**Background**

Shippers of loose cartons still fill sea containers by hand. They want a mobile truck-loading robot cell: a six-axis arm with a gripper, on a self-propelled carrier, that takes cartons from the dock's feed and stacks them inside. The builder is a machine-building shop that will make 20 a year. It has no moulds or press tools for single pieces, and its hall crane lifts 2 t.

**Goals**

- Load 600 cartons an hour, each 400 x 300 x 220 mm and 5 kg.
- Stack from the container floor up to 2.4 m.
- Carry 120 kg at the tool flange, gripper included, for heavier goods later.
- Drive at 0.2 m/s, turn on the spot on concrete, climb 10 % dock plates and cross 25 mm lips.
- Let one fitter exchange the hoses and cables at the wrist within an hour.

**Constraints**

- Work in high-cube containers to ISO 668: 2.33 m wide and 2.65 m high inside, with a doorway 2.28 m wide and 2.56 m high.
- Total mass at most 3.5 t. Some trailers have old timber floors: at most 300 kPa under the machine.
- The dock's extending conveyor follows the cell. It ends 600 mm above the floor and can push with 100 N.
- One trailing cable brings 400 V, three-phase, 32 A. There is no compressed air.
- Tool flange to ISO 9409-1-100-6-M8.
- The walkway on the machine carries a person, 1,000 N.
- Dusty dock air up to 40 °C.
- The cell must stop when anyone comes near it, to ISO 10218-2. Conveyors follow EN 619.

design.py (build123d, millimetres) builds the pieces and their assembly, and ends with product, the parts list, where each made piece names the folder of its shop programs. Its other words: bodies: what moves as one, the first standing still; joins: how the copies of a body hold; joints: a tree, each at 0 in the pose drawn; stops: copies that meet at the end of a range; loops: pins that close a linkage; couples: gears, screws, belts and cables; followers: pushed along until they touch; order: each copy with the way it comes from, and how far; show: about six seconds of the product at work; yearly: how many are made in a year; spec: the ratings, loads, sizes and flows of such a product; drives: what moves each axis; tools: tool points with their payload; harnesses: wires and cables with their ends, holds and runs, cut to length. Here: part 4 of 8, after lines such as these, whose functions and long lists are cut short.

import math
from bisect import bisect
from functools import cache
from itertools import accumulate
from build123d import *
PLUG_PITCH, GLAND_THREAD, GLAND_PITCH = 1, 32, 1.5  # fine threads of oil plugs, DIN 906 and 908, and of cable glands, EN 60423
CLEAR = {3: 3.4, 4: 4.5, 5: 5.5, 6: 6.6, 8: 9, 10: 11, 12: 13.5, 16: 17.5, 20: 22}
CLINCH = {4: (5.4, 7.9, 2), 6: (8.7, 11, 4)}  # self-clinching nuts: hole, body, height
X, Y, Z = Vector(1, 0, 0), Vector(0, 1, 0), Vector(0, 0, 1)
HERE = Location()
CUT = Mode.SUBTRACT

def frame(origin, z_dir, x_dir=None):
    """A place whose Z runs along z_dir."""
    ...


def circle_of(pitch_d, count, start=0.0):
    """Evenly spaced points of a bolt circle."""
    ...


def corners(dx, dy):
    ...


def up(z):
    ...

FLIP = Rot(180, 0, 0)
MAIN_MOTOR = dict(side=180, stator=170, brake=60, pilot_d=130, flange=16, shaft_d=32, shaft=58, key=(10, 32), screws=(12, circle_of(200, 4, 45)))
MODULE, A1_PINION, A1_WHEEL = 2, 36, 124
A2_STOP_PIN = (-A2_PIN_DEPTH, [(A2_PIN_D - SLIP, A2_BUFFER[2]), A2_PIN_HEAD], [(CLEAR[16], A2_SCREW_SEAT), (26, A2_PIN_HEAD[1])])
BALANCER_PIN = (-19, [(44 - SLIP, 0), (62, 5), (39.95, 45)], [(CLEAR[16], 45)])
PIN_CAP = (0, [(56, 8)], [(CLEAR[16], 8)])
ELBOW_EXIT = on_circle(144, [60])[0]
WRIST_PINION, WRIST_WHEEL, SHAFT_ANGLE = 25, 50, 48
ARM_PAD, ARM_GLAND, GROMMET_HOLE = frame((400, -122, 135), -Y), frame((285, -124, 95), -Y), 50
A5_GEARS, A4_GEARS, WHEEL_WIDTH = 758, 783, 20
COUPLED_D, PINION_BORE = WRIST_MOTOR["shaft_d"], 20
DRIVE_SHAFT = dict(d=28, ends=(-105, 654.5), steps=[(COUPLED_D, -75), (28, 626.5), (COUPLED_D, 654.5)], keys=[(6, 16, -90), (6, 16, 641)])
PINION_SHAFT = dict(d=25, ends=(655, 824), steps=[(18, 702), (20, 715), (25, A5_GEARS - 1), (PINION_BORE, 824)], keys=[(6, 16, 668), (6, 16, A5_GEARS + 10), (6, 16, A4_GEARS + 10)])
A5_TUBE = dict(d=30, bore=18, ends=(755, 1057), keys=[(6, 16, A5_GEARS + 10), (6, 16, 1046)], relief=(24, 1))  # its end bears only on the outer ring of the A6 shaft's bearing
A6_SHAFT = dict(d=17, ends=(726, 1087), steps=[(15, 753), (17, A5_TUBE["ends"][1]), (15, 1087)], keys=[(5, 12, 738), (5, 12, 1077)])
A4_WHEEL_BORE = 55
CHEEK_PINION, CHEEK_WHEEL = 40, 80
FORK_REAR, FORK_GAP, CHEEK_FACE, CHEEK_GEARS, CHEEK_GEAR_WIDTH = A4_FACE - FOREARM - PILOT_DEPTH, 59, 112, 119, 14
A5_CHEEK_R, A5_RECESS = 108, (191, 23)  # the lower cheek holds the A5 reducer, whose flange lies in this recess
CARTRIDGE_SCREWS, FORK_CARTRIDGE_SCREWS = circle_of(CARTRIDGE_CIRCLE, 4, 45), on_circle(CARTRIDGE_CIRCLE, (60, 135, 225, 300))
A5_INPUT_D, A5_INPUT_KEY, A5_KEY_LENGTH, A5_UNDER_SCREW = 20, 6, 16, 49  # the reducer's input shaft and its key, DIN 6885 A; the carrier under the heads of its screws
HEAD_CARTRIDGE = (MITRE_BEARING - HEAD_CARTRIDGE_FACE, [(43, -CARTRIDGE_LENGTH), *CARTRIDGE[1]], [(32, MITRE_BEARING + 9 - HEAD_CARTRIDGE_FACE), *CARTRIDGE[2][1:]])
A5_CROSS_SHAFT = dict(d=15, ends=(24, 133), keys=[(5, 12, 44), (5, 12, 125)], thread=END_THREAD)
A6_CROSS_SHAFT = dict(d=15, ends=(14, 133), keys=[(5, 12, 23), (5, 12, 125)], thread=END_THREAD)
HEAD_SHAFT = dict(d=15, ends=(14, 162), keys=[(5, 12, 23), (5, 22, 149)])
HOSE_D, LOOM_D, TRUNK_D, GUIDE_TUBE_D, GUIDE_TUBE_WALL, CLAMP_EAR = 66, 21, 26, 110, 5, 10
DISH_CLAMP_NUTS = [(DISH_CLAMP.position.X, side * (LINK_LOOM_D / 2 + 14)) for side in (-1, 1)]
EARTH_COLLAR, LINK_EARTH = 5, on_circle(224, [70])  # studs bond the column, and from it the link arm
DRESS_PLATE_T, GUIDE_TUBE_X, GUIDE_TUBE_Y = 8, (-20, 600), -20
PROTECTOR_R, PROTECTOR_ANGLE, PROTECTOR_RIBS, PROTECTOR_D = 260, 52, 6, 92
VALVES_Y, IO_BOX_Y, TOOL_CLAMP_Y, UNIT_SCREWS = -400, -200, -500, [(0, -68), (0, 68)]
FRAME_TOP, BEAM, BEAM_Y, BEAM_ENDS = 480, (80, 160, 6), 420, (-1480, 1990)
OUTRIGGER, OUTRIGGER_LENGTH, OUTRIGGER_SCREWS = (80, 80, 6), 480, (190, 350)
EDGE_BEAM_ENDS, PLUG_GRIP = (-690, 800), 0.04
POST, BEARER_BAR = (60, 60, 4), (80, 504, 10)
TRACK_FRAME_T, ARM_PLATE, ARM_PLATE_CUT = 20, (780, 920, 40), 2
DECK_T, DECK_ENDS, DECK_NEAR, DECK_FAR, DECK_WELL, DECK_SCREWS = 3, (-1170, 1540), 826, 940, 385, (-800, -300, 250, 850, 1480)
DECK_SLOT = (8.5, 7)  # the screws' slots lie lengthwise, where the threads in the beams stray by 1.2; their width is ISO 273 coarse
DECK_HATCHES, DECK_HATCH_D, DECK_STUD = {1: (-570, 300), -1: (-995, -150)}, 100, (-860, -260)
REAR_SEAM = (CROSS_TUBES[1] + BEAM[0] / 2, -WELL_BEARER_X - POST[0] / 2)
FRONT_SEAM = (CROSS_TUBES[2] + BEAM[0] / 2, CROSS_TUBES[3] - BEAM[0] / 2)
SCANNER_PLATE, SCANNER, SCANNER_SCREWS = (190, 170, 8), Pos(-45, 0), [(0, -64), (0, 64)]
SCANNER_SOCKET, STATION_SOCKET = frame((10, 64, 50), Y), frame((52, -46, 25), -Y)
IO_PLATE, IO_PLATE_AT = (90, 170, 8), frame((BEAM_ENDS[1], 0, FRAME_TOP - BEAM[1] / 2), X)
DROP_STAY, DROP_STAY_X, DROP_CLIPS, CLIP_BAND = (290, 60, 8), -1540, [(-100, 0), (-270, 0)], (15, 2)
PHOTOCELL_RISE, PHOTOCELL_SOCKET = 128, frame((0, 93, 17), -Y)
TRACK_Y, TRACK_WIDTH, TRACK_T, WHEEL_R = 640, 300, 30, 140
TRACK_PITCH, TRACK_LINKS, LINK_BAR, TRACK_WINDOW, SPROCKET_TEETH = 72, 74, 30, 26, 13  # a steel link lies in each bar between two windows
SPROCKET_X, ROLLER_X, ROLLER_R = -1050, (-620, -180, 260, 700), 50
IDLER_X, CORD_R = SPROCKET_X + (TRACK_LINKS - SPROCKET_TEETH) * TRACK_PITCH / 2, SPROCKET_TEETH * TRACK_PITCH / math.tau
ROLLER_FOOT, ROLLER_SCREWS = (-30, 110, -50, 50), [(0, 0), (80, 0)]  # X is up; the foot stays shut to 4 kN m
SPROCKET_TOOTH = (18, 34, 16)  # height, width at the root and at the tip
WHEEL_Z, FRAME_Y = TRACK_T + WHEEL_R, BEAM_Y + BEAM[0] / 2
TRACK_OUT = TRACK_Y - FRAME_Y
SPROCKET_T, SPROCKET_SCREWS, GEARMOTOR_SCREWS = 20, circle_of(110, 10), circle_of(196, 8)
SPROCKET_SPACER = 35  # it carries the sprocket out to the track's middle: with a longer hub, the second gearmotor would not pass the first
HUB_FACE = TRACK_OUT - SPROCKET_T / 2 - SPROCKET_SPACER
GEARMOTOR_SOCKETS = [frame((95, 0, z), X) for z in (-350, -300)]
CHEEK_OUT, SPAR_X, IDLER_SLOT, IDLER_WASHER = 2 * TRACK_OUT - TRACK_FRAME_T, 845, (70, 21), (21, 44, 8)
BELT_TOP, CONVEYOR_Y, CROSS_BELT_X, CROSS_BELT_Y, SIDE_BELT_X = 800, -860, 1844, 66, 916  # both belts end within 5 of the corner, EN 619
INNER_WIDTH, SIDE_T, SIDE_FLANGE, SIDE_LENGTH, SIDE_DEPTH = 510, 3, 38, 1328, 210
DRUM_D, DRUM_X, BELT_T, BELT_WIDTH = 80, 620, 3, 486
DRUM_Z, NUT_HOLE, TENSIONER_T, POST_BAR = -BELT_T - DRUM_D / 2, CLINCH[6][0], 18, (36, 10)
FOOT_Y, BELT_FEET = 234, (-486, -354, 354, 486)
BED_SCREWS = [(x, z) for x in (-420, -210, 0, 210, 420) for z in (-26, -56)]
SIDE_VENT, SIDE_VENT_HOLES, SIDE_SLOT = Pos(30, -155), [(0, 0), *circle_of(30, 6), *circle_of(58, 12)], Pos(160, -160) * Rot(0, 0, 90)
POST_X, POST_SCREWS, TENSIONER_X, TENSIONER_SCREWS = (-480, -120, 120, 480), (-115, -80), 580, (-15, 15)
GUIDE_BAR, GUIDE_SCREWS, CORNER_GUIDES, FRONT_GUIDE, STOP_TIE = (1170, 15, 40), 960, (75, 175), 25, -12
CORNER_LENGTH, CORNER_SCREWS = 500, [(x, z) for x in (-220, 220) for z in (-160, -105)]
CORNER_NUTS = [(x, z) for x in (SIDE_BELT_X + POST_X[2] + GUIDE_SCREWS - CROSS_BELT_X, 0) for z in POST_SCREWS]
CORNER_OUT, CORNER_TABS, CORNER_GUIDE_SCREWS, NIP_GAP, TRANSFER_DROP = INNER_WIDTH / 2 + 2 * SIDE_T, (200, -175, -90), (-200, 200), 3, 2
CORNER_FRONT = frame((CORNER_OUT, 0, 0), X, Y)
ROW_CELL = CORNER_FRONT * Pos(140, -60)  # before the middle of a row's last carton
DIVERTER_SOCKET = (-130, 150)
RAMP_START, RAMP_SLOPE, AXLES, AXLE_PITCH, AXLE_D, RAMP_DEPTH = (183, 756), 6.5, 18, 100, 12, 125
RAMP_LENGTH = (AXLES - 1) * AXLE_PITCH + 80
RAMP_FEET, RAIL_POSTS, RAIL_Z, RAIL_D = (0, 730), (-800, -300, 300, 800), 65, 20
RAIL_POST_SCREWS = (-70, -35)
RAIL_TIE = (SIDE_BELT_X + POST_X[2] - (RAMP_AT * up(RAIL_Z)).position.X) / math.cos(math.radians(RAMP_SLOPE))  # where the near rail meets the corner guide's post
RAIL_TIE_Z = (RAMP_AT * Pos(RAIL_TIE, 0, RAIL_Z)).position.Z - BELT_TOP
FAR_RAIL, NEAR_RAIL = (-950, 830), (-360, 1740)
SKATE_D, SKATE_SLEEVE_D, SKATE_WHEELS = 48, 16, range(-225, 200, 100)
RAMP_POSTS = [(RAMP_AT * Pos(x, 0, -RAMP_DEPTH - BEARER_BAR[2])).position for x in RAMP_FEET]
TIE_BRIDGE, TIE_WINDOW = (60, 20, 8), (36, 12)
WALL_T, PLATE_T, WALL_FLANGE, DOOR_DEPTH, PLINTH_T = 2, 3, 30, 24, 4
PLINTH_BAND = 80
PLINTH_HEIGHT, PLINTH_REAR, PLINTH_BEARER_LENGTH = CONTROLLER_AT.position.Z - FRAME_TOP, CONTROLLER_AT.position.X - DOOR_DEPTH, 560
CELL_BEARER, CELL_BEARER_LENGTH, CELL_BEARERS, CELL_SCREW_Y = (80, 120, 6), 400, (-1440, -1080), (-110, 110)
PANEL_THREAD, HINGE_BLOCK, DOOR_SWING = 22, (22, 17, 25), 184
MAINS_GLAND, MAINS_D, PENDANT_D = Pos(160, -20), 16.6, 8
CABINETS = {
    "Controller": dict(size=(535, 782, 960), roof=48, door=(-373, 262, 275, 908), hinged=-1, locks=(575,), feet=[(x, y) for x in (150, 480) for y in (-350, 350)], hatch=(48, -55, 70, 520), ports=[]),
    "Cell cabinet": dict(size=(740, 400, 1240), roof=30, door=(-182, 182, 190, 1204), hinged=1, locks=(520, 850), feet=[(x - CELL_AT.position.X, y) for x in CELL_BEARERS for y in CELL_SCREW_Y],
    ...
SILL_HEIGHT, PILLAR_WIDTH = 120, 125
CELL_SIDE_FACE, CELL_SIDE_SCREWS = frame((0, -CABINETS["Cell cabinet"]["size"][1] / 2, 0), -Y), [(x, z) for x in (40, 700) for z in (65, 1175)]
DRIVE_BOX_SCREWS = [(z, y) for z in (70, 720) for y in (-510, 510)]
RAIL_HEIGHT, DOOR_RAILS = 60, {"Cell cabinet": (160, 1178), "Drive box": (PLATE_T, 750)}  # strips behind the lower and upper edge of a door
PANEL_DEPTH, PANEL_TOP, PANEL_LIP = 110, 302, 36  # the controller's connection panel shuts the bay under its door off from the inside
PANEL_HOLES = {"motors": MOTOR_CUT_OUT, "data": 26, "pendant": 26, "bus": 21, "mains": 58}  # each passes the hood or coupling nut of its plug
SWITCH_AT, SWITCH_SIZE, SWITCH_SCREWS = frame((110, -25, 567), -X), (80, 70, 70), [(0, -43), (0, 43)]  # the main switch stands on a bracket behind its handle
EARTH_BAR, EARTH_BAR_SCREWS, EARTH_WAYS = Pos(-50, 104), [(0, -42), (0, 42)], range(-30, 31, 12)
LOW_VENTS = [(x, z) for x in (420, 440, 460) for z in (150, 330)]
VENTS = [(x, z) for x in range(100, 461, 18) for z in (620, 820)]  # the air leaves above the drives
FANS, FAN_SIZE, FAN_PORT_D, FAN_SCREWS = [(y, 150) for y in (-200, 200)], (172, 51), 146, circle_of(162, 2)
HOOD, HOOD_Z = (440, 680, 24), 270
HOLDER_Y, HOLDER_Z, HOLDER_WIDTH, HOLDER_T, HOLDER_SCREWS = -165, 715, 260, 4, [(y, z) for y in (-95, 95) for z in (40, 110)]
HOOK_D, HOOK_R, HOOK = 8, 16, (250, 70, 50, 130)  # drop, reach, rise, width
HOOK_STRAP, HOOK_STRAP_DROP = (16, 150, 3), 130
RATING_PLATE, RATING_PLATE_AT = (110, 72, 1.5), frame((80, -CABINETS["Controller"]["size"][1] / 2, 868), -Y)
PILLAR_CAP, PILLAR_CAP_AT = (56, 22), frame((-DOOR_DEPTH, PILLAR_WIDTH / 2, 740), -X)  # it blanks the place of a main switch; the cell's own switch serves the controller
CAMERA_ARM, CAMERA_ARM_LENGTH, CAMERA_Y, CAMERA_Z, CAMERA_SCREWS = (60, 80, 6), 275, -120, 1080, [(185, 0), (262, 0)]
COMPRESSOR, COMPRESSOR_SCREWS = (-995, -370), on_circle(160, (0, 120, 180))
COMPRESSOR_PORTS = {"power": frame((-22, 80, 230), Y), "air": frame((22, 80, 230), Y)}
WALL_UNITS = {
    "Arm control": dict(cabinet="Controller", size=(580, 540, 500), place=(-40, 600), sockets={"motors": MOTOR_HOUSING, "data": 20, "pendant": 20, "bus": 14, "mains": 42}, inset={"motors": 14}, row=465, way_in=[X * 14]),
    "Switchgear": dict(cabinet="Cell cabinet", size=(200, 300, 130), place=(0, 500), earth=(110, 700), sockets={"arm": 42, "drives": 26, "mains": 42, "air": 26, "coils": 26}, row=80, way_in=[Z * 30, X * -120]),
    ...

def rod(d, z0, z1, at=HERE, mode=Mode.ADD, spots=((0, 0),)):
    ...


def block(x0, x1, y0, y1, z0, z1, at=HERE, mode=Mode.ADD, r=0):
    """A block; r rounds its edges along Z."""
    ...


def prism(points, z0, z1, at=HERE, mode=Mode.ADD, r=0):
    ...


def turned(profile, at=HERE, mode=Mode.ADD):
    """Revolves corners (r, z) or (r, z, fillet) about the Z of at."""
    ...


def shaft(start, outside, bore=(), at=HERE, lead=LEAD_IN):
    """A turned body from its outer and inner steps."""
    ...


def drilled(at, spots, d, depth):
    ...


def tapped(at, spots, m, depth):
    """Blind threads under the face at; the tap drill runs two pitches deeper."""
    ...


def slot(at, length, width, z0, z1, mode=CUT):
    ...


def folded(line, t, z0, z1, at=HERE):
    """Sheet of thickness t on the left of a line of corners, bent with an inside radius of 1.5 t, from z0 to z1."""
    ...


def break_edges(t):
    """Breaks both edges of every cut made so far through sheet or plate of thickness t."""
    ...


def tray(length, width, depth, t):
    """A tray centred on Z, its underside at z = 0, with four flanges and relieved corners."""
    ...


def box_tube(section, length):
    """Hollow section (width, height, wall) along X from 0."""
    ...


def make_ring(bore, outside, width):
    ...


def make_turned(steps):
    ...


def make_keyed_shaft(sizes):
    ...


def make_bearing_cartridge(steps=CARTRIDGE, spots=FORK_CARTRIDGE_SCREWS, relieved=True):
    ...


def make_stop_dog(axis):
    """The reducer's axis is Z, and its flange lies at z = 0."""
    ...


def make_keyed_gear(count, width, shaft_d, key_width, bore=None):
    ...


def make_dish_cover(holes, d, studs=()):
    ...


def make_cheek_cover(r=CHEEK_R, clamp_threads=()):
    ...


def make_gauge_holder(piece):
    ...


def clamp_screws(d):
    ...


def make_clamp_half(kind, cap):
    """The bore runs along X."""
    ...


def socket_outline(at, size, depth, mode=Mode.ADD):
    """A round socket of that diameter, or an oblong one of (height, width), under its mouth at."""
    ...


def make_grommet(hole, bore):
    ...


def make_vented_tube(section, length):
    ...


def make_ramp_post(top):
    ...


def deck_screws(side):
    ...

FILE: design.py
def make_deck(side):
    with BuildPart() as deck:
        block(*DECK_ENDS, side, DECK_FAR if side > 0 else -DECK_NEAR, 0, DECK_T, r=8)
        block(-DECK_WELL, DECK_WELL, -DECK_WELL, DECK_WELL, 0, DECK_T, mode=CUT, r=100)
        if side > 0:
            block(DECK_ENDS[0] - 20, CELL_BEARERS[1] + 60, 285, 725, 0, DECK_T, mode=CUT, r=10)
        else:
            block(DECK_ENDS[0] - 20, DECK_ENDS[0] + 110, -DECK_NEAR - 20, CONVEYOR_Y + INNER_WIDTH / 2 + 20, 0, DECK_T, mode=CUT, r=10)
        break_edges(DECK_T)
        for x, y in deck_screws(side):
            slot(Pos(x, y), *DECK_SLOT, 0, DECK_T)
        drilled(up(DECK_T), [DECK_HATCHES[side]], DECK_HATCH_D, DECK_T)
        if side < 0:
            drilled(Pos(*COMPRESSOR, DECK_T), COMPRESSOR_SCREWS, NUT_HOLE, DECK_T)
    return deck.part


def make_sprocket():
    high, root, tip = SPROCKET_TOOTH
    flank = [(WHEEL_R - 4, root / 2 + 2), (WHEEL_R + high, tip / 2)]
    with BuildSketch() as tooth:
        Polygon(*[(x, -y) for x, y in flank], *flank[::-1], align=None)
        fillet(tooth.vertices().group_by(Axis.X)[-1], 6)
    with BuildPart() as sprocket:
        with BuildSketch():
            Circle(WHEEL_R)
            with PolarLocations(0, SPROCKET_TEETH, 180):
                add(tooth.sketch)
            Circle(30.25, mode=CUT)
        extrude(amount=SPROCKET_T)
        drilled(up(SPROCKET_T), SPROCKET_SCREWS, CLEAR[12], SPROCKET_T)
    return sprocket.part


def make_sprocket_spacer():
    """The hub centres it, and its own spigot centres the sprocket."""
    with BuildPart() as spacer:
        shaft(0, [(140, SPROCKET_SPACER), (60, SPROCKET_SPACER + 12)], [(60.5, 13), (40, SPROCKET_SPACER + 12)])
        drilled(up(SPROCKET_SPACER), SPROCKET_SCREWS, CLEAR[12], SPROCKET_SPACER)
    return spacer.part


def on_track(pitches):
    """The place so many pitches along the track from its rear end; its X points outward from the line between the wheels' centres."""
    span, along = IDLER_X - SPROCKET_X, pitches % (TRACK_LINKS / 2) * TRACK_PITCH
    straight = min(max(along - CORD_R * math.pi / 2, 0), span)
    return Rot(0, 0, 180 * (pitches // (TRACK_LINKS / 2))) * Pos(straight - span / 2, 0) * Rot(0, 0, 180 + math.degrees((along - straight) / CORD_R))


def make_track():
    """Endless rubber track about Z with a closed tread and two guide ribs; the sprocket's teeth enter the windows between its links."""
    span = IDLER_X - SPROCKET_X
    with BuildPart() as track:
        with BuildSketch():
            SlotCenterToCenter(span, 2 * (WHEEL_R + TRACK_T))
            SlotCenterToCenter(span, 2 * WHEEL_R, mode=CUT)
        extrude(amount=TRACK_WIDTH / 2, both=True)
        with BuildSketch():
            with Locations(*[on_track(k) * Pos(CORD_R, 0) for k in range(TRACK_LINKS)]):
                Rectangle(TRACK_T, TRACK_PITCH - LINK_BAR)
        extrude(amount=TRACK_WINDOW / 2, both=True, mode=CUT)
        with BuildSketch(Plane.XY.offset(18), Plane.XY.offset(-40)):
            SlotCenterToCenter(span, 2 * WHEEL_R + 2)
            SlotCenterToCenter(span, 2 * WHEEL_R - 44, mode=CUT)
        extrude(amount=22)
    return track.part


def make_travel_gearmotor():
    """Its flange lies on the inner face of the track frame, z = 0; the motor is toward -z."""
    with BuildPart() as unit:
        shaft(-180, [(168, -15), (220, 0), (160, 100)], lead=2)
        block(-77, 77, -77, 77, -380, -178, r=16)
        rod(90.1, -60, 100, mode=CUT)
        rod(110.1, 19.9, 60.1, mode=CUT)
        drilled(HERE, GEARMOTOR_SCREWS, 12, 15)
        for at, d in zip(GEARMOTOR_SOCKETS, (26, 18)):
            rod(d, -30, 0, at)
    return unit.part


def make_travel_output():
    with BuildPart() as hub:
        shaft(-59, [(90, 20), (110, 60), (90, 104), (140, HUB_FACE), (60, HUB_FACE + 12)])
        drilled(up(HUB_FACE), SPROCKET_SCREWS, 12, 24)
    return hub.part


def make_stub_axle():
    with BuildPart() as axle:
        block(*ROLLER_FOOT, TRACK_FRAME_T, TRACK_FRAME_T + 39, r=20)
        rod(40, TRACK_FRAME_T, TRACK_FRAME_T + 32, spots=ROLLER_SCREWS[1:])
        shaft(TRACK_FRAME_T, [(56, TRACK_OUT - 86), (40, TRACK_OUT + 86), (56, TRACK_OUT + 94)])
        drilled(up(TRACK_FRAME_T) * FLIP, ROLLER_SCREWS, 20, 32)
    return axle.part


def make_idler_axle():
    with BuildPart() as axle:
        shaft(TRACK_FRAME_T, [(70, TRACK_OUT - 86), (40, TRACK_OUT + 86), (70, CHEEK_OUT)])
        for end in (up(TRACK_FRAME_T) * FLIP, up(CHEEK_OUT)):
            drilled(end, [(0, 0)], 20, 36)
    return axle.part


def make_track_wheel(steps):
    with BuildPart() as wheel:
        shaft(-85.9, steps, [(40.06, 85.9)], lead=2)
    return wheel.part


# Conveyors: X runs along each, z = 0 is the belt's top or the skate axles' line

SIDE_FACE = frame((0, -INNER_WIDTH / 2 - SIDE_T, 0), -Y)  # the outer face of the near side member; its Y is up
ALONG_X = Plane.YZ.location


def side_member(length, top, depth, feet):
    y = -INNER_WIDTH / 2 - SIDE_T
    folded([(y, top), (y, -depth), (y + SIDE_FLANGE, -depth)], SIDE_T, -length / 2, length / 2, ALONG_X)
    break_edges(SIDE_T)
    drilled(up(SIDE_T - depth), [(x, -FOOT_Y) for x in feet], NUT_HOLE, SIDE_T)


def make_belt_side(vented=False):
    with BuildPart() as side:
        side_member(SIDE_LENGTH, -8, SIDE_DEPTH, BELT_FEET)
        drilled(SIDE_FACE, BED_SCREWS, CLEAR[6], SIDE_T)
        drilled(SIDE_FACE, [(x, z) for x in POST_X for z in POST_SCREWS] + [(end * TENSIONER_X, DRUM_Z + z) for end in (1, -1) for z in TENSIONER_SCREWS], NUT_HOLE, SIDE_T)
        for end in (1, -1):
            block(-20, 20, -10.2, 10.2, -SIDE_T, 0, SIDE_FACE * Pos(end * DRUM_X, DRUM_Z), CUT, r=2)
        if vented:
            drilled(SIDE_FACE * SIDE_VENT, SIDE_VENT_HOLES, 9, SIDE_T)
            slot(SIDE_FACE * SIDE_SLOT, 60, 20, -SIDE_T, 0)
    return side.part


def make_vented_belt_side():
    return make_belt_side(True)


def make_belt_bed():
    half, top = INNER_WIDTH / 2, -BELT_T - 0.2
    with BuildPart() as bed:
        folded([(half, -70), (half, top), (-half, top), (-half, -70)], SIDE_T, 15 - TENSIONER_X, TENSIONER_X - 15, ALONG_X)
        drilled(SIDE_FACE, BED_SCREWS, NUT_HOLE, 2 * INNER_WIDTH)
    return bed.part


def make_tensioner():
    with BuildPart() as lug:
        block(-8, 8, -22.5, 22.5, 0, TENSIONER_T)
        drilled(up(TENSIONER_T), [(0, z) for z in TENSIONER_SCREWS], CLEAR[6], TENSIONER_T)
        rod(8, -8, 8, frame((0, 0, TENSIONER_T / 2), X), CUT)
    return lug.part


def make_belt():
    with BuildPart() as belt:
        slot(HERE, 2 * DRUM_X + DRUM_D + 2 * BELT_T, DRUM_D + 2 * BELT_T, -BELT_WIDTH / 2, BELT_WIDTH / 2, Mode.ADD)
        slot(HERE, 2 * DRUM_X + DRUM_D, DRUM_D, -BELT_WIDTH / 2, BELT_WIDTH / 2)
    return belt.part


def make_drum_axle(motor):
    half = INNER_WIDTH / 2
    with BuildPart() as axle:
        block(-10, 10, -10, 10, -half - 24, half + 24, r=3)
        shaft(-half, [(30, 30 - half), (66 if motor else 36, half - 30), (30, half)])
    return axle.part


def make_drum_shell():
    half = INNER_WIDTH / 2
    with BuildPart() as shell:
        shaft(6 - half, [(DRUM_D, half - 6)], [(30.06, 29.9 - half), (72, half - 29.9), (30.06, half - 6)])
    return shell.part


def make_corner_frame():
    half = INNER_WIDTH / 2 + SIDE_T
    with BuildPart() as corner:
        folded([(-half, -8), (-half, -SIDE_DEPTH), (half, -SIDE_DEPTH), (half, -8)], SIDE_T, -CORNER_LENGTH / 2, CORNER_LENGTH / 2, ALONG_X)
        break_edges(SIDE_T)
        drilled(SIDE_FACE, CORNER_SCREWS, CLEAR[8], 2 * half)
        drilled(SIDE_FACE, CORNER_NUTS, NUT_HOLE, SIDE_T)
        drilled(up(SIDE_T - SIDE_DEPTH), [(0, -FOOT_Y), (0, FOOT_Y)], NUT_HOLE, SIDE_T)
        drilled(up(SIDE_T - SIDE_DEPTH), [DIVERTER_SOCKET], 70, SIDE_T)
    return corner.part


def corner_end():
    """The foot of an end plate, with a tab round each side of the trough; gives half the width of what rises from it."""
    start, low, high = CORNER_TABS
    folded([(start, -CORNER_OUT), (CORNER_OUT, -CORNER_OUT), (CORNER_OUT, CORNER_OUT), (start, CORNER_OUT)], SIDE_T, low, high)
    drilled(SIDE_FACE * up(SIDE_T), CORNER_SCREWS[2:], CLEAR[8], 2 * CORNER_OUT)
    return CORNER_OUT - 4 * SIDE_T


def make_corner_front():
    with BuildPart() as plate:
        half = corner_end()
        block(-half, half, CORNER_TABS[1], FRONT_GUIDE + GUIDE_BAR[2] / 2, -SIDE_T, 0, CORNER_FRONT, r=6)
        drilled(CORNER_FRONT, [(y, FRONT_GUIDE) for y in CORNER_GUIDE_SCREWS], CLEAR[6], SIDE_T)
        drilled(ROW_CELL, side_screws(), NUT_HOLE, SIDE_T)
    return plate.part


def make_transfer_plate():
    """Its lip reaches back over the head drum, just under the belt's top."""
    under = -TRANSFER_DROP - SIDE_T
    tip = round(CROSS_BELT_X - SIDE_BELT_X - DRUM_X - math.sqrt((NIP_GAP - DRUM_Z) ** 2 - (under - DRUM_Z) ** 2))
    with BuildPart() as plate:
        half = corner_end()
        folded([(CORNER_OUT, CORNER_TABS[1]), (CORNER_OUT, under), (tip, under)], SIDE_T, -half, half, Plane.XZ.location)
    return plate.part


def make_diverter():
    half = INNER_WIDTH / 2
    with BuildPart() as unit:
        block(-250, 250, 12 - half, half - 12, -170, -9, r=10)
        for x in (-220, 220):
            block(x - 20, x + 20, -half, half, -170, -30)
        rod(14, -184, -168, spots=[DIVERTER_SOCKET])
        rod(74, -30, 0, mode=CUT, spots=[(90 * i, 90 * j) for i in range(-2, 3) for j in range(-2, 3)])
        block(-225, 225, -225, 225, -40, -24, mode=CUT)
        for turn in (0, 180):
            drilled(Rot(0, 0, turn) * SIDE_FACE * up(-SIDE_T), CORNER_SCREWS, 8, 16)
    return unit.part


def make_diverter_wheels():
    spots = [(90 * i, 90 * j) for i in range(-2, 3) for j in range(-2, 3)]
    with BuildPart() as wheels:
        block(-225, 225, -225, 225, -40, -24)
        with Locations(*[frame((x, y, -19), (1, -1, 0), Z) for x, y in spots]):
            Cylinder(19, 54)
    return wheels.part


def make_ramp_side():
    with BuildPart() as side:
        side_member(RAMP_LENGTH, 14, RAMP_DEPTH, (-RAMP_FEET[1], *RAMP_FEET))
        drilled(SIDE_FACE, [(AXLE_PITCH * (k - (AXLES - 1) / 2), 0) for k in range(AXLES)], CLEAR[6], SIDE_T)
        drilled(SIDE_FACE, [(x, z) for x in RAIL_POSTS for z in RAIL_POST_SCREWS], NUT_HOLE, SIDE_T)
    return side.part


def make_skate_axle():
    with BuildPart() as axle:
        rod(AXLE_D, -INNER_WIDTH / 2, INNER_WIDTH / 2)
        for end in (HERE, FLIP):
            tapped(end * up(INNER_WIDTH / 2), [(0, 0)], 6, 12)
    return axle.part


def make_skate_roller():
    """Five wheels on a sleeve, off centre, so that rows turned end for end are staggered."""
    r, bore, end = SKATE_D / 2, AXLE_D / 2 + 0.2, INNER_WIDTH / 2 - 0.5
    flank = [(SKATE_SLEEVE_D / 2, -10), (10, -10), (10, -6), (r - 5, -6), (r - 4, -8), (r - 1.5, -8), (r, -6.5)]
    wheels = [(x, z + at) for at in SKATE_WHEELS for x, z in flank + [(x, -z) for x, z in flank[::-1]]]
    with BuildPart() as roller:
        turned([(bore, -end), (SKATE_SLEEVE_D / 2, -end), *wheels, (SKATE_SLEEVE_D / 2, end), (bore, end)])
    return roller.part


def make_guide_post(fixings, rails):
    wide, t = POST_BAR
    with BuildPart() as post:
        block(-wide / 2, wide / 2, fixings[0] - 14, rails[-1] + 46, 0, t, r=8)
        drilled(up(t), [(0, z) for z in (*fixings, *rails)], CLEAR[6], t)
        slot(Pos(0, rails[-1] + 25) * Rot(0, 0, 90), 22, 11, 0, t)
    return post.part


def make_guide_rail(ends):
    with BuildPart() as rail:
        rod(RAIL_D, *ends, frame((0, 0, 0), X, Y))
        tapped(up(RAIL_D / 2), [(x, 0) for x in (*RAIL_POSTS, RAIL_TIE) if ends[0] < x < ends[1]], 6, 12)
    return rail.part


def make_guide_bar():
    long, t, high = GUIDE_BAR
    with BuildPart() as bar:
        block(-long / 2, long / 2, -high / 2, high / 2, -t, 0)
        drilled(HERE, [(-GUIDE_SCREWS / 2, 0), (GUIDE_SCREWS / 2, 0)], 6, t)
    return bar.part


def make_front_guide():
    """It runs on across the corner, where the last carton of a row stands."""
    (long, t, high), corner = GUIDE_BAR, CONVEYOR_Y - CROSS_BELT_Y
    with BuildPart() as bar:
        block(corner - CORNER_LENGTH / 2, long / 2, -high / 2, high / 2, -t, 0)
        drilled(HERE, [(-GUIDE_SCREWS / 2, 0), (GUIDE_SCREWS / 2, 0), *[(corner + y, 0) for y in CORNER_GUIDE_SCREWS]], 6, t)
        drilled(HERE, [(GUIDE_SCREWS / 2, STOP_TIE)], CLEAR[6], t)
    return bar.part


def make_carton_stop():
    _, t, high = GUIDE_BAR
    with BuildPart() as bar:
        block(-t / 2, t / 2, -high / 2, high / 2 + 20, t - INNER_WIDTH - 2 * SIDE_T, 0)
        tapped(HERE, [(0, 0), (0, STOP_TIE)], 6, 14)
        tapped(Pos(0, STOP_TIE, t - INNER_WIDTH - 2 * SIDE_T) * FLIP, [(0, 0)], 6, 14)
    return bar.part


# Cabinets


def back_wall(name, y=0, z=0):
    """A place on the inner face of a cabinet's back; its X is up."""
    return frame((CABINETS[name]["size"][0] - WALL_T - PLATE_T, y, z), -X)


def door_face(y, z):
    """A place on the outer face of a door; its X is up."""
    return frame((-DOOR_DEPTH, y, z), -X)


def unit_screws(size):
    return corners(size[0] - 30, size[1] + 18)


def unit_socket(name, socket):
    """The mouth of a socket under a wall unit."""
    unit = WALL_UNITS[name]
    (high, wide, _), names = unit["size"], list(unit["sockets"])
    return frame((-high / 2 - 18, wide * ((names.index(socket) + 0.5) / len(names) - 0.5) + unit.get("inset", {}).get(socket, 0), unit["row"]), -X)


def door_fittings(name):
    """What stands in a door's 22 mm holes: (outer piece, inner piece, place)."""
    cabinet = CABINETS[name]
    side = cabinet["hinged"]
    locks = [("Door lock", "Lock nut", door_face(cabinet["door"][side < 0] + side * 36, z) * Rot(0, 0, -90 * side)) for z in cabinet["locks"]]
    if name != "Cell cabinet":
        return locks
    return [*locks, ("Main switch handle", "Lock nut", door_face(SWITCH_AT.position.Y, SWITCH_AT.position.Z)), ("Touch panel", "Panel computer", door_face(80, 1090)), ("Stop button", "Stop contacts", door_face(120, 860))]


def make_cabinet_floor(name):
    cabinet = CABINETS[name]
    deep, wide, _ = cabinet["size"]
    with BuildPart() as floor:
        block(0, deep, -wide / 2, wide / 2, 0, PLATE_T, r=5)
        drilled(up(PLATE_T), cabinet["feet"], CLEAR[6], PLATE_T)
        if name == "Cell cabinet":
            drilled(MAINS_GLAND * up(PLATE_T), [(0, 0)], GLAND_THREAD + 0.5, PLATE_T)
        if cabinet["hatch"]:
            hatch(*cabinet["hatch"])
    return floor.part


def hatch(x, y, long, wide):
    block(x - long / 2, x + long / 2, y - wide / 2, y + wide / 2, -10, 10, mode=CUT, r=20)


def make_cabinet_side(name, vents=()):
    deep, wide, high = CABINETS[name]["size"]
    with BuildPart() as side:
        folded([(0, WALL_FLANGE - wide / 2), (0, -wide / 2), (deep, -wide / 2), (deep, WALL_FLANGE - wide / 2)], WALL_T, PLATE_T, high - WALL_T)
        for x, z in vents:
            slot(frame((x, -wide / 2, z), Y, Z), 160, 5, 0, WALL_T)
        if name == "Cell cabinet":
            drilled(CELL_SIDE_FACE, CELL_SIDE_SCREWS, NUT_HOLE, WALL_T)
    return side.part


def make_cabinet_back(name):
    _, wide, high = CABINETS[name]["size"]
    with BuildPart() as back:
        block(PLATE_T, high - WALL_T, 8 - wide / 2, wide / 2 - 8, -PLATE_T, 0)
        for unit in WALL_UNITS.values():
            if unit["cabinet"] == name:
                drilled(Pos(*unit["place"][::-1]), unit_screws(unit["size"]), NUT_HOLE, PLATE_T)
        for y, z, d in CABINETS[name]["ports"]:
            drilled(HERE, [(z, y)], d, PLATE_T)
        if name == "Drive box":
            drilled(HERE, DRIVE_BOX_SCREWS, NUT_HOLE, PLATE_T)
        if name == "Controller":
            drilled(Pos(HOOD_Z, 0), unit_screws(HOOD), NUT_HOLE, PLATE_T)
            for y, z in FANS:
                drilled(Pos(z, y), [(0, 0)], FAN_PORT_D, PLATE_T)
                drilled(Pos(z, y), FAN_SCREWS, CLEAR[4], PLATE_T)
    return back.part


def make_cabinet_roof(name):
    deep, wide, _ = CABINETS[name]["size"]
    with BuildPart() as roof:
        tray(deep + DOOR_DEPTH + 12, wide + 12, CABINETS[name]["roof"], WALL_T)
    return roof.part


def door_place(name):
    y0, y1, z0, z1 = CABINETS[name]["door"]
    return door_face((y0 + y1) / 2, (z0 + z1) / 2) * FLIP


def make_cabinet_door(name):
    y0, y1, z0, z1 = CABINETS[name]["door"]
    from_cabinet = door_place(name).inverse()
    with BuildPart() as door:
        tray(z1 - z0, y1 - y0, DOOR_DEPTH - 1, WALL_T)
        for *_, at in door_fittings(name):
            drilled(from_cabinet * at, [(0, 0)], PANEL_THREAD + 0.5, WALL_T)  # IEC 60947-5-1 mounting hole
        if name == "Controller":
            drilled(from_cabinet * door_face(HOLDER_Y, HOLDER_Z), [p[::-1] for p in HOLDER_SCREWS], CLINCH[4][0], WALL_T)
    return door.part


def make_front_channel(width, length):
    with BuildPart() as channel:
        folded([(0, width), (-DOOR_DEPTH, width), (-DOOR_DEPTH, 0), (0, 0)], WALL_T, 0, length)
    return channel.part


def make_door_rail(name):
    half = CABINETS[name]["size"][1] / 2 - WALL_FLANGE
    with BuildPart() as rail:
        block(-half, half, 0, RAIL_HEIGHT, 0, WALL_T)
    return rail.part


def make_cell_cabinet_sill():
    y0, y1, z0, _ = CABINETS["Cell cabinet"]["door"]
    with BuildPart() as sill:
        tray(z0 - 4, y1 - y0, DOOR_DEPTH, WALL_T)
    return sill.part


def make_connection_panel():
    half, unit = CABINETS["Controller"]["size"][1] / 2 - 2.5 * WALL_T, WALL_UNITS["Arm control"]
    with BuildPart() as panel:
        folded([(PANEL_DEPTH, PLATE_T), (PANEL_DEPTH, PANEL_TOP), (WALL_T, PANEL_TOP), (WALL_T, PANEL_TOP - PANEL_LIP)], WALL_T, -half, half, Plane.XZ.location)
        for socket in unit["sockets"]:
            socket_outline(back_wall("Controller", *unit["place"]) * unit_socket("Arm control", socket), PANEL_HOLES[socket], 20, CUT)
    return panel.part

def make_switch_bracket():
    (x, y, z), wall = SWITCH_AT.position, WALL_T - CABINETS["Cell cabinet"]["size"][1] / 2
    with BuildPart() as bracket:
        folded([(x, y + 160), (x, wall), (x + 60, wall)], PLINTH_T, z - 60, z + 10)
        drilled(SWITCH_AT, SWITCH_SCREWS, 5, PLINTH_T)
        drilled(SWITCH_AT * EARTH_BAR, EARTH_BAR_SCREWS, 5, PLINTH_T)
    return bracket.part


def make_main_switch():
    """Line terminals below, load terminals above, both shrouded; the blade on the handle's shaft enters its claw as the door shuts."""
    high, wide, deep = SWITCH_SIZE
    with BuildPart() as switch:
        block(-12, 12, -50, 50, 0, 6, r=4)
        block(-high / 2, high / 2, -wide / 2, wide / 2, 0, deep, r=5)
        rod(22, deep, deep + 15)
        prism([(-2.9, 3), (2.9, 3), (2.9, 11), (6, 15), (-6, 15), (-2.9, 11)], -12, 12, up(deep) * Plane.XZ.location, CUT)
        drilled(up(6), SWITCH_SCREWS, CLEAR[5], 6)
    return switch.part


def make_switch_handle():
    with BuildPart() as handle:
        add(make_panel_front((66, 66, 30, 6), (56, 14, 24, 5)))
        tip = SWITCH_SIZE[2] + 5 - SWITCH_AT.position.X - DOOR_DEPTH
        rod(16, tip + 12, 0)
        block(-2.5, 2.5, -7, 7, tip, tip + 12)
    return handle.part


def make_earth_bar():
    with BuildPart() as bar:
        block(-8, 8, -49, 49, 0, 14)
        rod(7, 14, 18, spots=[(0, y) for y in EARTH_WAYS])
        drilled(up(14), EARTH_BAR_SCREWS, CLEAR[5], 14)
    return bar.part


def make_cabinet_fan():
    d, deep = FAN_SIZE
    with BuildPart() as fan:
        add(make_ring(FAN_PORT_D, d, deep))
        rod(60, 6, deep)
        for k in range(5):
            block(26, FAN_PORT_D / 2 - 6, -20, 20, -1, 1, Rot(0, 0, 72 * k) * up(24) * Rot(35, 0, 0))
        for k in range(2):
            block(-d / 2 + 4, d / 2 - 4, -3, 3, deep - 4, deep - 1, Rot(0, 0, 45 + 90 * k))
        for bore in range(74, FAN_PORT_D - 10, 18):
            add(up(deep - 3.5) * make_ring(bore, bore + 4, 2))
        drilled(FLIP, FAN_SCREWS, 4, 12)
    return fan.part


def make_controller_plinth():
    cabinet = CABINETS["Controller"]
    deep, wide, _ = cabinet["size"]
    with BuildPart() as plinth:
        folded([(wide / 2, -PLINTH_HEIGHT), (wide / 2, 0), (-wide / 2, 0), (-wide / 2, -PLINTH_HEIGHT)], PLINTH_T, PLINTH_T - DOOR_DEPTH, deep - PLINTH_T, ALONG_X)
        drilled(HERE, cabinet["feet"], NUT_HOLE, PLINTH_T)
        hatch(*cabinet["hatch"])
    return plinth.part


def make_plinth_end(high=PLINTH_HEIGHT):
    wide = CABINETS["Controller"]["size"][1]
    with BuildPart() as plate:
        block(-wide / 2, wide / 2, -high, 0, 0, PLINTH_T, r=10)
    return plate.part


def make_plinth_band():
    return make_plinth_end(PLINTH_BAND)


def make_cabinet_bearer():
    with BuildPart() as tube:
        box_tube(CELL_BEARER, CELL_BEARER_LENGTH)
        drilled(Pos(CELL_BEARER_LENGTH / 2, 0, CELL_BEARER[1] / 2), [(y, 0) for y in CELL_SCREW_Y], 6, CELL_BEARER[2])
    return tube.part


def make_pendant_holder():
    with BuildPart() as holder:
        folded([(-175, -105), (-135, -25), (0, 0), (0, 150), (-45, 205)], HOLDER_T, -HOLDER_WIDTH / 2, HOLDER_WIDTH / 2, Plane.XZ.location)
        face = frame((-HOLDER_T, 0, 0), -X)
        block(26, 126, -62, 62, -HOLDER_T, 0, face, CUT, r=8)
        drilled(face, [p[::-1] for p in HOLDER_SCREWS], CLEAR[4], HOLDER_T)
    return holder.part


def make_cable_hook():
    drop, reach, rise, wide = HOOK
    leg = [(0, 0), (0, -drop), (-reach, -drop), (-reach, rise - drop)]
    with BuildPart() as hook:
        with BuildLine() as line:
            FilletPolyline(*[(x, 0, z) for x, z in leg], *[(x, wide, z) for x, z in leg[::-1]], radius=HOOK_R)
        with BuildSketch() as wire:
            Circle(HOOK_D / 2)
        sweep(wire.sketch, line.wire())
    return hook.part


def make_small_plate(size):
    long, wide, t = size
    with BuildPart() as plate:
        block(-long / 2, long / 2, -wide / 2, wide / 2, 0, t, r=3)
    return plate.part


def make_hook_strap():
    return make_small_plate(HOOK_STRAP)


def make_rating_plate():
    return make_small_plate(RATING_PLATE)


def make_pillar_cap():
    side, high = PILLAR_CAP
    with BuildPart() as cap:
        block(-side / 2, side / 2, -side / 2, side / 2, 0, high, r=6)
        fillet(cap.faces().sort_by(Axis.Z)[-1].edges(), 3)
        shaft(-8, [(PANEL_THREAD + 1, 1)])
    return cap.part


def make_hinge_half(on_door):
    """A weld-on hinge about Z: the lower half with the pin lies against the frame, the other against the door's edge."""
    deep, wide, high = HINGE_BLOCK
    with BuildPart() as half:
        if on_door:
            rod(wide, 0, high)
            block(-6, 6, 0, wide / 2 + 1, 0, high)
            rod(8.1, 0, high - 3, mode=CUT)
        else:
            rod(wide, -high, 0)
            block(0, deep / 2, -6, 6, -high, 0)
            rod(8, 0, high - 4)
    return half.part


def make_panel_front(plate, knob=None):
    """The outer part of a door fitting: a plate (height, width, thickness, corner radius), a knob on it, and the M22 stud."""
    with BuildPart() as front:
        rod(PANEL_THREAD, -16, 0)
        z = 0
        for high, wide, t, r in filter(None, (plate, knob)):
            rod(high, z, z + t) if 2 * r == high else block(-high / 2, high / 2, -wide / 2, wide / 2, z, z + t, r=r)
            z += t
    return front.part


def make_door_lock():
    with BuildPart() as barrel:
        shaft(-16, [(PANEL_THREAD, 0), (28, 5)], [(12.1, 5)], lead=0.3)
    return barrel.part


def make_lock_spindle():
    with BuildPart() as spindle:
        shaft(-DOOR_DEPTH - WALL_T - 0.3, [(16, -16.1), (12, 5.1), (18, 7)], lead=0.3)
        block(-8, 8, -2.5, 2.5, 7, 12, r=2)
        block(-4, 4, -4, 4, -DOOR_DEPTH - WALL_T - 5, -20)
    return spindle.part


def make_lock_cam():
    """It turns behind the flange of the cabinet's side."""
    face = -DOOR_DEPTH - WALL_T - 0.3
    with BuildPart() as cam:
        block(-10, 45, -9, 9, face - 4, face, r=4)
        block(-4, 4, -4, 4, face - 4, face, mode=CUT)
    return cam.part


def make_gland(bore):
    with BuildPart() as gland:
        shaft(-12, [(GLAND_THREAD, 0), (36, 22), (26, 30)])
        prism(circle_of(46, 6), 0, 6)
        rod(bore, -12, 30, mode=CUT)
    return gland.part


def make_thin_nut(thread, over_corners, high):
    with BuildPart() as nut:
        prism(circle_of(over_corners, 6), -high, 0)
        rod(thread, -high, 0, mode=CUT)
    return nut.part


def make_hatch_trim(name):
    _, _, long, wide = CABINETS[name]["hatch"]
    with BuildPart() as trim:
        for by, z0, z1, mode in ((0.2, -8, 0, Mode.ADD), (6, 0, 3, Mode.ADD), (-2, -8, 3, CUT)):
            block(-long / 2 - by, long / 2 + by, -wide / 2 - by, wide / 2 + by, z0, z1, mode=mode, r=20 + by)
    return trim.part


def make_panel_rear(high, wide, deep):
    with BuildPart() as rear:
        block(-high / 2, high / 2, -wide / 2, wide / 2, -WALL_T - deep, -WALL_T, r=5)
        rod(PANEL_THREAD, -18, 0, mode=CUT)
    return rear.part


def wall_case(size):
    high, wide, deep = size
    block(-high / 2, high / 2, -wide / 2 - 17, wide / 2 + 17, 0, 5)
    block(-high / 2, high / 2, -wide / 2, wide / 2, 5, deep, r=6)
    drilled(up(5), unit_screws(size), CLEAR[6], 5)
    for k in range(-3, 4):
        block(-0.35 * high, 0.35 * high, k * wide / 8 - 3, k * wide / 8 + 3, deep - 4, deep, mode=CUT)


def make_wall_unit(name):
    with BuildPart() as unit:
        wall_case(WALL_UNITS[name]["size"])
        for socket, size in WALL_UNITS[name]["sockets"].items():
            socket_outline(unit_socket(name, socket), size, 20)
    return unit.part


def make_filter_hood():
    """The fans draw through its slots and the mat behind them."""
    high, wide, deep = HOOD
    with BuildPart() as unit:
        wall_case(HOOD)
        block(8 - high / 2, high / 2 - 8, 6 - wide / 2, wide / 2 - 6, 0, deep - 6, mode=CUT)
        with BuildSketch():
            with Locations(*[(-0.2 * high, (k + 0.5) * wide / 8) for k in range(-4, 4)]):
                with GridLocations(0, 12, 1, 5):
                    Rectangle(0.45 * high, 6)
        extrude(amount=deep, mode=CUT)
    return unit.part


def make_scanner_plate():
    high, wide, t = SCANNER_PLATE
    with BuildPart() as plate:
        block(-high / 2, high / 2, -wide / 2, wide / 2, 0, t, r=10)
        drilled(SCANNER * up(t), SCANNER_SCREWS, 6, t)
    return plate.part


def make_io_plate():
    high, wide, t = IO_PLATE
    with BuildPart() as plate:
        block(-high / 2, high / 2, -wide / 2, wide / 2, 0, t, r=10)
        drilled(up(t), UNIT_SCREWS, 5, t)
    return plate.part


def make_drop_stay():
    long, wide, t = DROP_STAY
    with BuildPart() as stay:
        block(-long, 0, -wide / 2, wide / 2, 0, t, r=4)
        drilled(up(t), DROP_CLIPS, 6, t)
    return stay.part


def make_tie_bridge():
    long, high, t = TIE_BRIDGE
    with BuildPart() as bridge:
        block(-long / 2, long / 2, 0, high, -t / 2, t / 2)
        block(-TIE_WINDOW[0] / 2, TIE_WINDOW[0] / 2, -TIE_WINDOW[1], TIE_WINDOW[1], -t / 2, t / 2, mode=CUT, r=3)
    return bridge.part


def clip_eye(d):
    """The cable's axis in a P-clip whose screw stands at the origin."""
    return frame((0, d / 2 + 9, d / 2 + CLIP_BAND[1]), X)


def make_cable_clip(d):
    (wide, t), eye = CLIP_BAND, clip_eye(d)
    with BuildPart() as clip:
        rod(d + 2 * t - 0.2, -wide / 2, wide / 2, eye)
        block(-wide / 2, wide / 2, -8, eye.position.Y, 0, t)
        rod(d, -wide / 2, wide / 2, eye, CUT)
        drilled(up(t), [(0, 0)], CLEAR[6], t)
    return clip.part


def make_scanner():
    """X is up; the scanning head hangs under the case."""
    with BuildPart() as scanner:
        block(-20, 20, -74, 74, 0, 5, r=6)
        block(-40, 40, -52, 52, 0, 112, r=8)
        turned([(0, 0), (40, 0), (50, 42), (50, 54, 5), (0, 54)], frame((-40, 0, 60), -X))
        rod(14, -14, 0, SCANNER_SOCKET)
        drilled(up(5), SCANNER_SCREWS, CLEAR[6], 5)
    return scanner.part


def side_screws():
    """Two screws in a pair of the conveyors' post nuts, from the middle between them."""
    return [(0, z - sum(POST_SCREWS) / 2) for z in POST_SCREWS]


def make_stop_station():
    with BuildPart() as station:
        block(-12, 30, -30, 30, 0, 4, r=5)
        block(16, 88, -36, 36, 0, 56, r=8)
        turned([(0, 56), (14, 56), (14, 70), (20, 70), (20, 84, 6), (0, 84)], Pos(52, 0))
        rod(14, -12, 0, STATION_SOCKET)
        drilled(up(4), side_screws(), CLEAR[6], 4)
    return station.part


def make_photocell():
    """It looks across the conveyor, clear of the guide bars."""
    with BuildPart() as cell:
        block(-15, 15, -30, PHOTOCELL_RISE + 25, 0, 4, r=5)
        block(-10, 10, PHOTOCELL_RISE - 25, PHOTOCELL_RISE + 20, 4, 34, r=3)
        rod(14, -12, 0, PHOTOCELL_SOCKET)
        drilled(up(4), [(0, PHOTOCELL_RISE)], 14, 4)
        drilled(up(4), side_screws(), CLEAR[6], 4)
    return cell.part


def make_camera_arm():
    with BuildPart() as tube:
        box_tube(CAMERA_ARM, CAMERA_ARM_LENGTH)
        drilled(up(CAMERA_ARM[1] / 2), CAMERA_SCREWS, 6, CAMERA_ARM[2])
    return tube.part


def make_camera():
    (rear, _), (front, _) = CAMERA_SCREWS
    with BuildPart() as camera:
        block(rear - 9, front + 9, -22, 22, 0, 5, r=5)
        block(rear + 9, front - 14, -70, 70, 5, 62, r=8)
        rod(30, front - 16, front - 7, frame((0, 0, 35), X), spots=[(0, -42), (0, 42)])
        rod(14, rear - 2, rear + 10, frame((0, 30, 35), X))
        drilled(up(5), CAMERA_SCREWS, CLEAR[6], 5)
    return camera.part


def make_compressor():
    with BuildPart() as unit:
        shaft(0, [(180, 9), (136, 270), (112, 300), (126, 480), (134, 536), (100, 544)], lead=3)
        for k in range(6):
            block(-68, 68, -2, 2, 310, 470, Rot(0, 0, 30 * k + 15))
        for at in COMPRESSOR_PORTS.values():
            rod(22, -30, 0, at)
        drilled(up(9), COMPRESSOR_SCREWS, CLEAR[6], 9)
    return unit.part


# Pieces that are one size of a family


def make_balancer_pin():
    return make_turned(BALANCER_PIN)


def make_a2_stop_pin():
    return make_turned(A2_STOP_PIN)


def make_pin_cap():
    return make_turned(PIN_CAP)


def make_a1_stop_dog():
    return make_stop_dog("A1")


def make_a3_stop_dog():
    return make_stop_dog("A3")


def make_head_cartridge():
    return make_bearing_cartridge(HEAD_CARTRIDGE, CARTRIDGE_SCREWS, relieved=False)


def make_a5_tube():
    return make_keyed_shaft(A5_TUBE)


def make_a6_shaft():
    return make_keyed_shaft(A6_SHAFT)


def make_drive_shaft():
    return make_keyed_shaft(DRIVE_SHAFT)


def make_pinion_shaft():
    return make_keyed_shaft(PINION_SHAFT)


def make_a5_cross_shaft():
    return make_keyed_shaft(A5_CROSS_SHAFT)


def make_a6_cross_shaft():
    return make_keyed_shaft(A6_CROSS_SHAFT)


def make_head_shaft():
    return make_keyed_shaft(HEAD_SHAFT)


def make_a1_pinion():
    return make_keyed_gear(A1_PINION, 36, MAIN_MOTOR["shaft_d"], 10)


def make_wrist_pinion():
    return make_keyed_gear(WRIST_PINION, WHEEL_WIDTH + 2, PINION_BORE, 6)


def make_a4_wheel():
    return make_keyed_gear(WRIST_WHEEL, WHEEL_WIDTH, A4_WHEEL_BORE, 6, bore=A4_WHEEL_BORE)


def make_a5_wheel():
    return make_keyed_gear(WRIST_WHEEL, WHEEL_WIDTH, A5_TUBE["d"], 6)


def make_cheek_pinion():
    return make_keyed_gear(CHEEK_PINION, CHEEK_GEAR_WIDTH, 15, 5)


def make_cheek_wheel():
    return make_keyed_gear(CHEEK_WHEEL, CHEEK_GEAR_WIDTH, 15, 5)


def make_a5_cheek_wheel():
    return make_keyed_gear(CHEEK_WHEEL, CHEEK_GEAR_WIDTH, A5_INPUT_D, A5_INPUT_KEY)


def make_gauge_bracket():
    return make_gauge_holder("Gauge bracket")


def make_tall_gauge_bracket():
    return make_gauge_holder("Tall gauge bracket")


def make_shoulder_cover():
    return make_dish_cover(DISH_CLAMP_NUTS, CLINCH[6][0], LINK_EARTH)


def make_elbow_cover():
    return make_dish_cover([ELBOW_EXIT], GROMMET_HOLE)


def make_lower_cheek_cover():
    return make_cheek_cover(A5_CHEEK_R, clamp_screws(LOOM_D))


def make_hose_saddle():
    return make_clamp_half("Hose", False)


def make_hose_cap():
    return make_clamp_half("Hose", True)


def make_loom_saddle():
    return make_clamp_half("Loom", False)


def make_loom_cap():
    return make_clamp_half("Loom", True)


def make_trunk_saddle():
    return make_clamp_half("Trunk", False)


def make_trunk_cap():
    return make_clamp_half("Trunk", True)


def make_riser_saddle():
    return make_clamp_half("Riser", False)


def make_riser_cap():
    return make_clamp_half("Riser", True)


def make_link_loom_saddle():
    return make_clamp_half("Link loom", False)


def make_link_loom_cap():
    return make_clamp_half("Link loom", True)


def make_hose_guide_tube():
    return make_ring(GUIDE_TUBE_D - 2 * GUIDE_TUBE_WALL, GUIDE_TUBE_D, GUIDE_TUBE_X[1] - GUIDE_TUBE_X[0])


def make_hose_protector():
    """A grommet that goes on as a ribbed sleeve, bent toward +X."""
    pivot = Pos(PROTECTOR_R, 0, 0)
    with BuildPart() as sleeve:
        add(make_grommet(GUIDE_TUBE_D - 2 * GUIDE_TUBE_WALL, HOSE_D))
        with BuildSketch() as wall:
            Circle(HOSE_D / 2 + 5)
            Circle(HOSE_D / 2 + 2, mode=CUT)
        revolve(wall.sketch, Axis(pivot.position, Y), PROTECTOR_ANGLE)
        for k in range(PROTECTOR_RIBS):
            at = pivot * Rot(0, PROTECTOR_ANGLE * (k + 0.6) / PROTECTOR_RIBS, 0) * pivot.inverse()
            turned([(HOSE_D / 2 + 3.5, -13), (PROTECTOR_D / 2, -13, 7), (PROTECTOR_D / 2, 13, 7), (HOSE_D / 2 + 3.5, 13)], at)
    return sleeve.part


def make_cross_tube():
    return make_vented_tube(BEAM, 2 * BEAM_Y - BEAM[0])


def make_edge_beam():
    return make_vented_tube(OUTRIGGER, EDGE_BEAM_ENDS[1] - EDGE_BEAM_ENDS[0])


def make_idler_spar():
    return make_vented_tube(BEAM, CHEEK_OUT - TRACK_FRAME_T)


def make_track_tie():
    return make_vented_tube(BEAM, 2 * FRAME_Y)


def make_well_bearer():
    return make_vented_tube(POST, 2 * BEAM_Y - BEAM[0])


def make_rear_seam_bearer():
    return make_vented_tube(POST, REAR_SEAM[1] - REAR_SEAM[0])


def make_front_seam_bearer():
    return make_vented_tube(POST, FRONT_SEAM[1] - FRONT_SEAM[0])


def make_plinth_bearer():
    return make_vented_tube(OUTRIGGER, PLINTH_BEARER_LENGTH)


def make_plinth_stub():
    return make_vented_tube(OUTRIGGER, BEAM_ENDS[0] - PLINTH_REAR)


def make_conveyor_post():
    return make_vented_tube(POST, BELT_TOP - SIDE_DEPTH - BEARER_BAR[2] - FRAME_TOP)


def make_low_ramp_post():
    return make_ramp_post(RAMP_POSTS[0])


def make_high_ramp_post():
    return make_ramp_post(RAMP_POSTS[1])


def make_near_deck():
    return make_deck(-1)


def make_far_deck():
    return make_deck(1)


def make_rail_post():
    return make_guide_post(RAIL_POST_SCREWS, [RAIL_Z])


def make_tall_guide_post():
    return make_guide_post(POST_SCREWS, [RAIL_TIE_Z, *CORNER_GUIDES])


def make_short_guide_post():
    return make_guide_post(POST_SCREWS, [FRONT_GUIDE + STOP_TIE, FRONT_GUIDE])


def make_near_rail():
    return make_guide_rail(NEAR_RAIL)


def make_far_rail():
    return make_guide_rail(FAR_RAIL)


def make_controller_floor():
    return make_cabinet_floor("Controller")


def make_controller_side():
    return make_cabinet_side("Controller", LOW_VENTS)


def make_controller_back():
    return make_cabinet_back("Controller")


def make_controller_roof():
    return make_cabinet_roof("Controller")


def make_controller_door():
    return make_cabinet_door("Controller")


def make_cell_cabinet_floor():
    return make_cabinet_floor("Cell cabinet")


def make_cell_cabinet_side():
    return make_cabinet_side("Cell cabinet")


def make_cell_cabinet_back():
    return make_cabinet_back("Cell cabinet")


def make_cell_cabinet_roof():
    return make_cabinet_roof("Cell cabinet")


def make_cell_cabinet_door():
    return make_cabinet_door("Cell cabinet")


def make_drive_box_floor():
    return make_cabinet_floor("Drive box")


def make_drive_box_side():
    return make_cabinet_side("Drive box")


def make_drive_box_back():
    return make_cabinet_back("Drive box")


def make_drive_box_roof():
    return make_cabinet_roof("Drive box")


def make_drive_box_door():
    return make_cabinet_door("Drive box")


def make_vented_side():
    return make_cabinet_side("Controller", VENTS)


def make_cell_cabinet_rail():
    return make_door_rail("Cell cabinet")


def make_drive_box_rail():
    return make_door_rail("Drive box")


def make_controller_sill():
    return make_front_channel(SILL_HEIGHT, CABINETS["Controller"]["size"][1])


def make_controller_pillar():
    with BuildPart() as pillar:
        add(make_front_channel(PILLAR_WIDTH, CABINETS["Controller"]["door"][3] - SILL_HEIGHT))
        drilled(PILLAR_CAP_AT, [(0, 0)], PANEL_THREAD + 0.5, WALL_T)
    return pillar.part


# Where each copy stands, what it moves with, what holds it, and when it goes in

PLACES, BODIES, JOINS, JOINTS, STOPS, COUPLES, FOLLOWERS, DRIVES = {}, {"carrier": []}, [], [], [], [], [], []


def fit(piece, body, *places):
    """Enters copies of a piece on a body, and gives their names."""
    known = PLACES.setdefault(piece, [])
    names = [f"{piece}-{len(known) + k + 1}" for k in range(len(places))]
    known += places
    BODIES.setdefault(body, []).extend(names)
    return names


def place_of(copy):
    piece, _, number = copy.rpartition("-")
    return PLACES[piece][int(number) - 1]
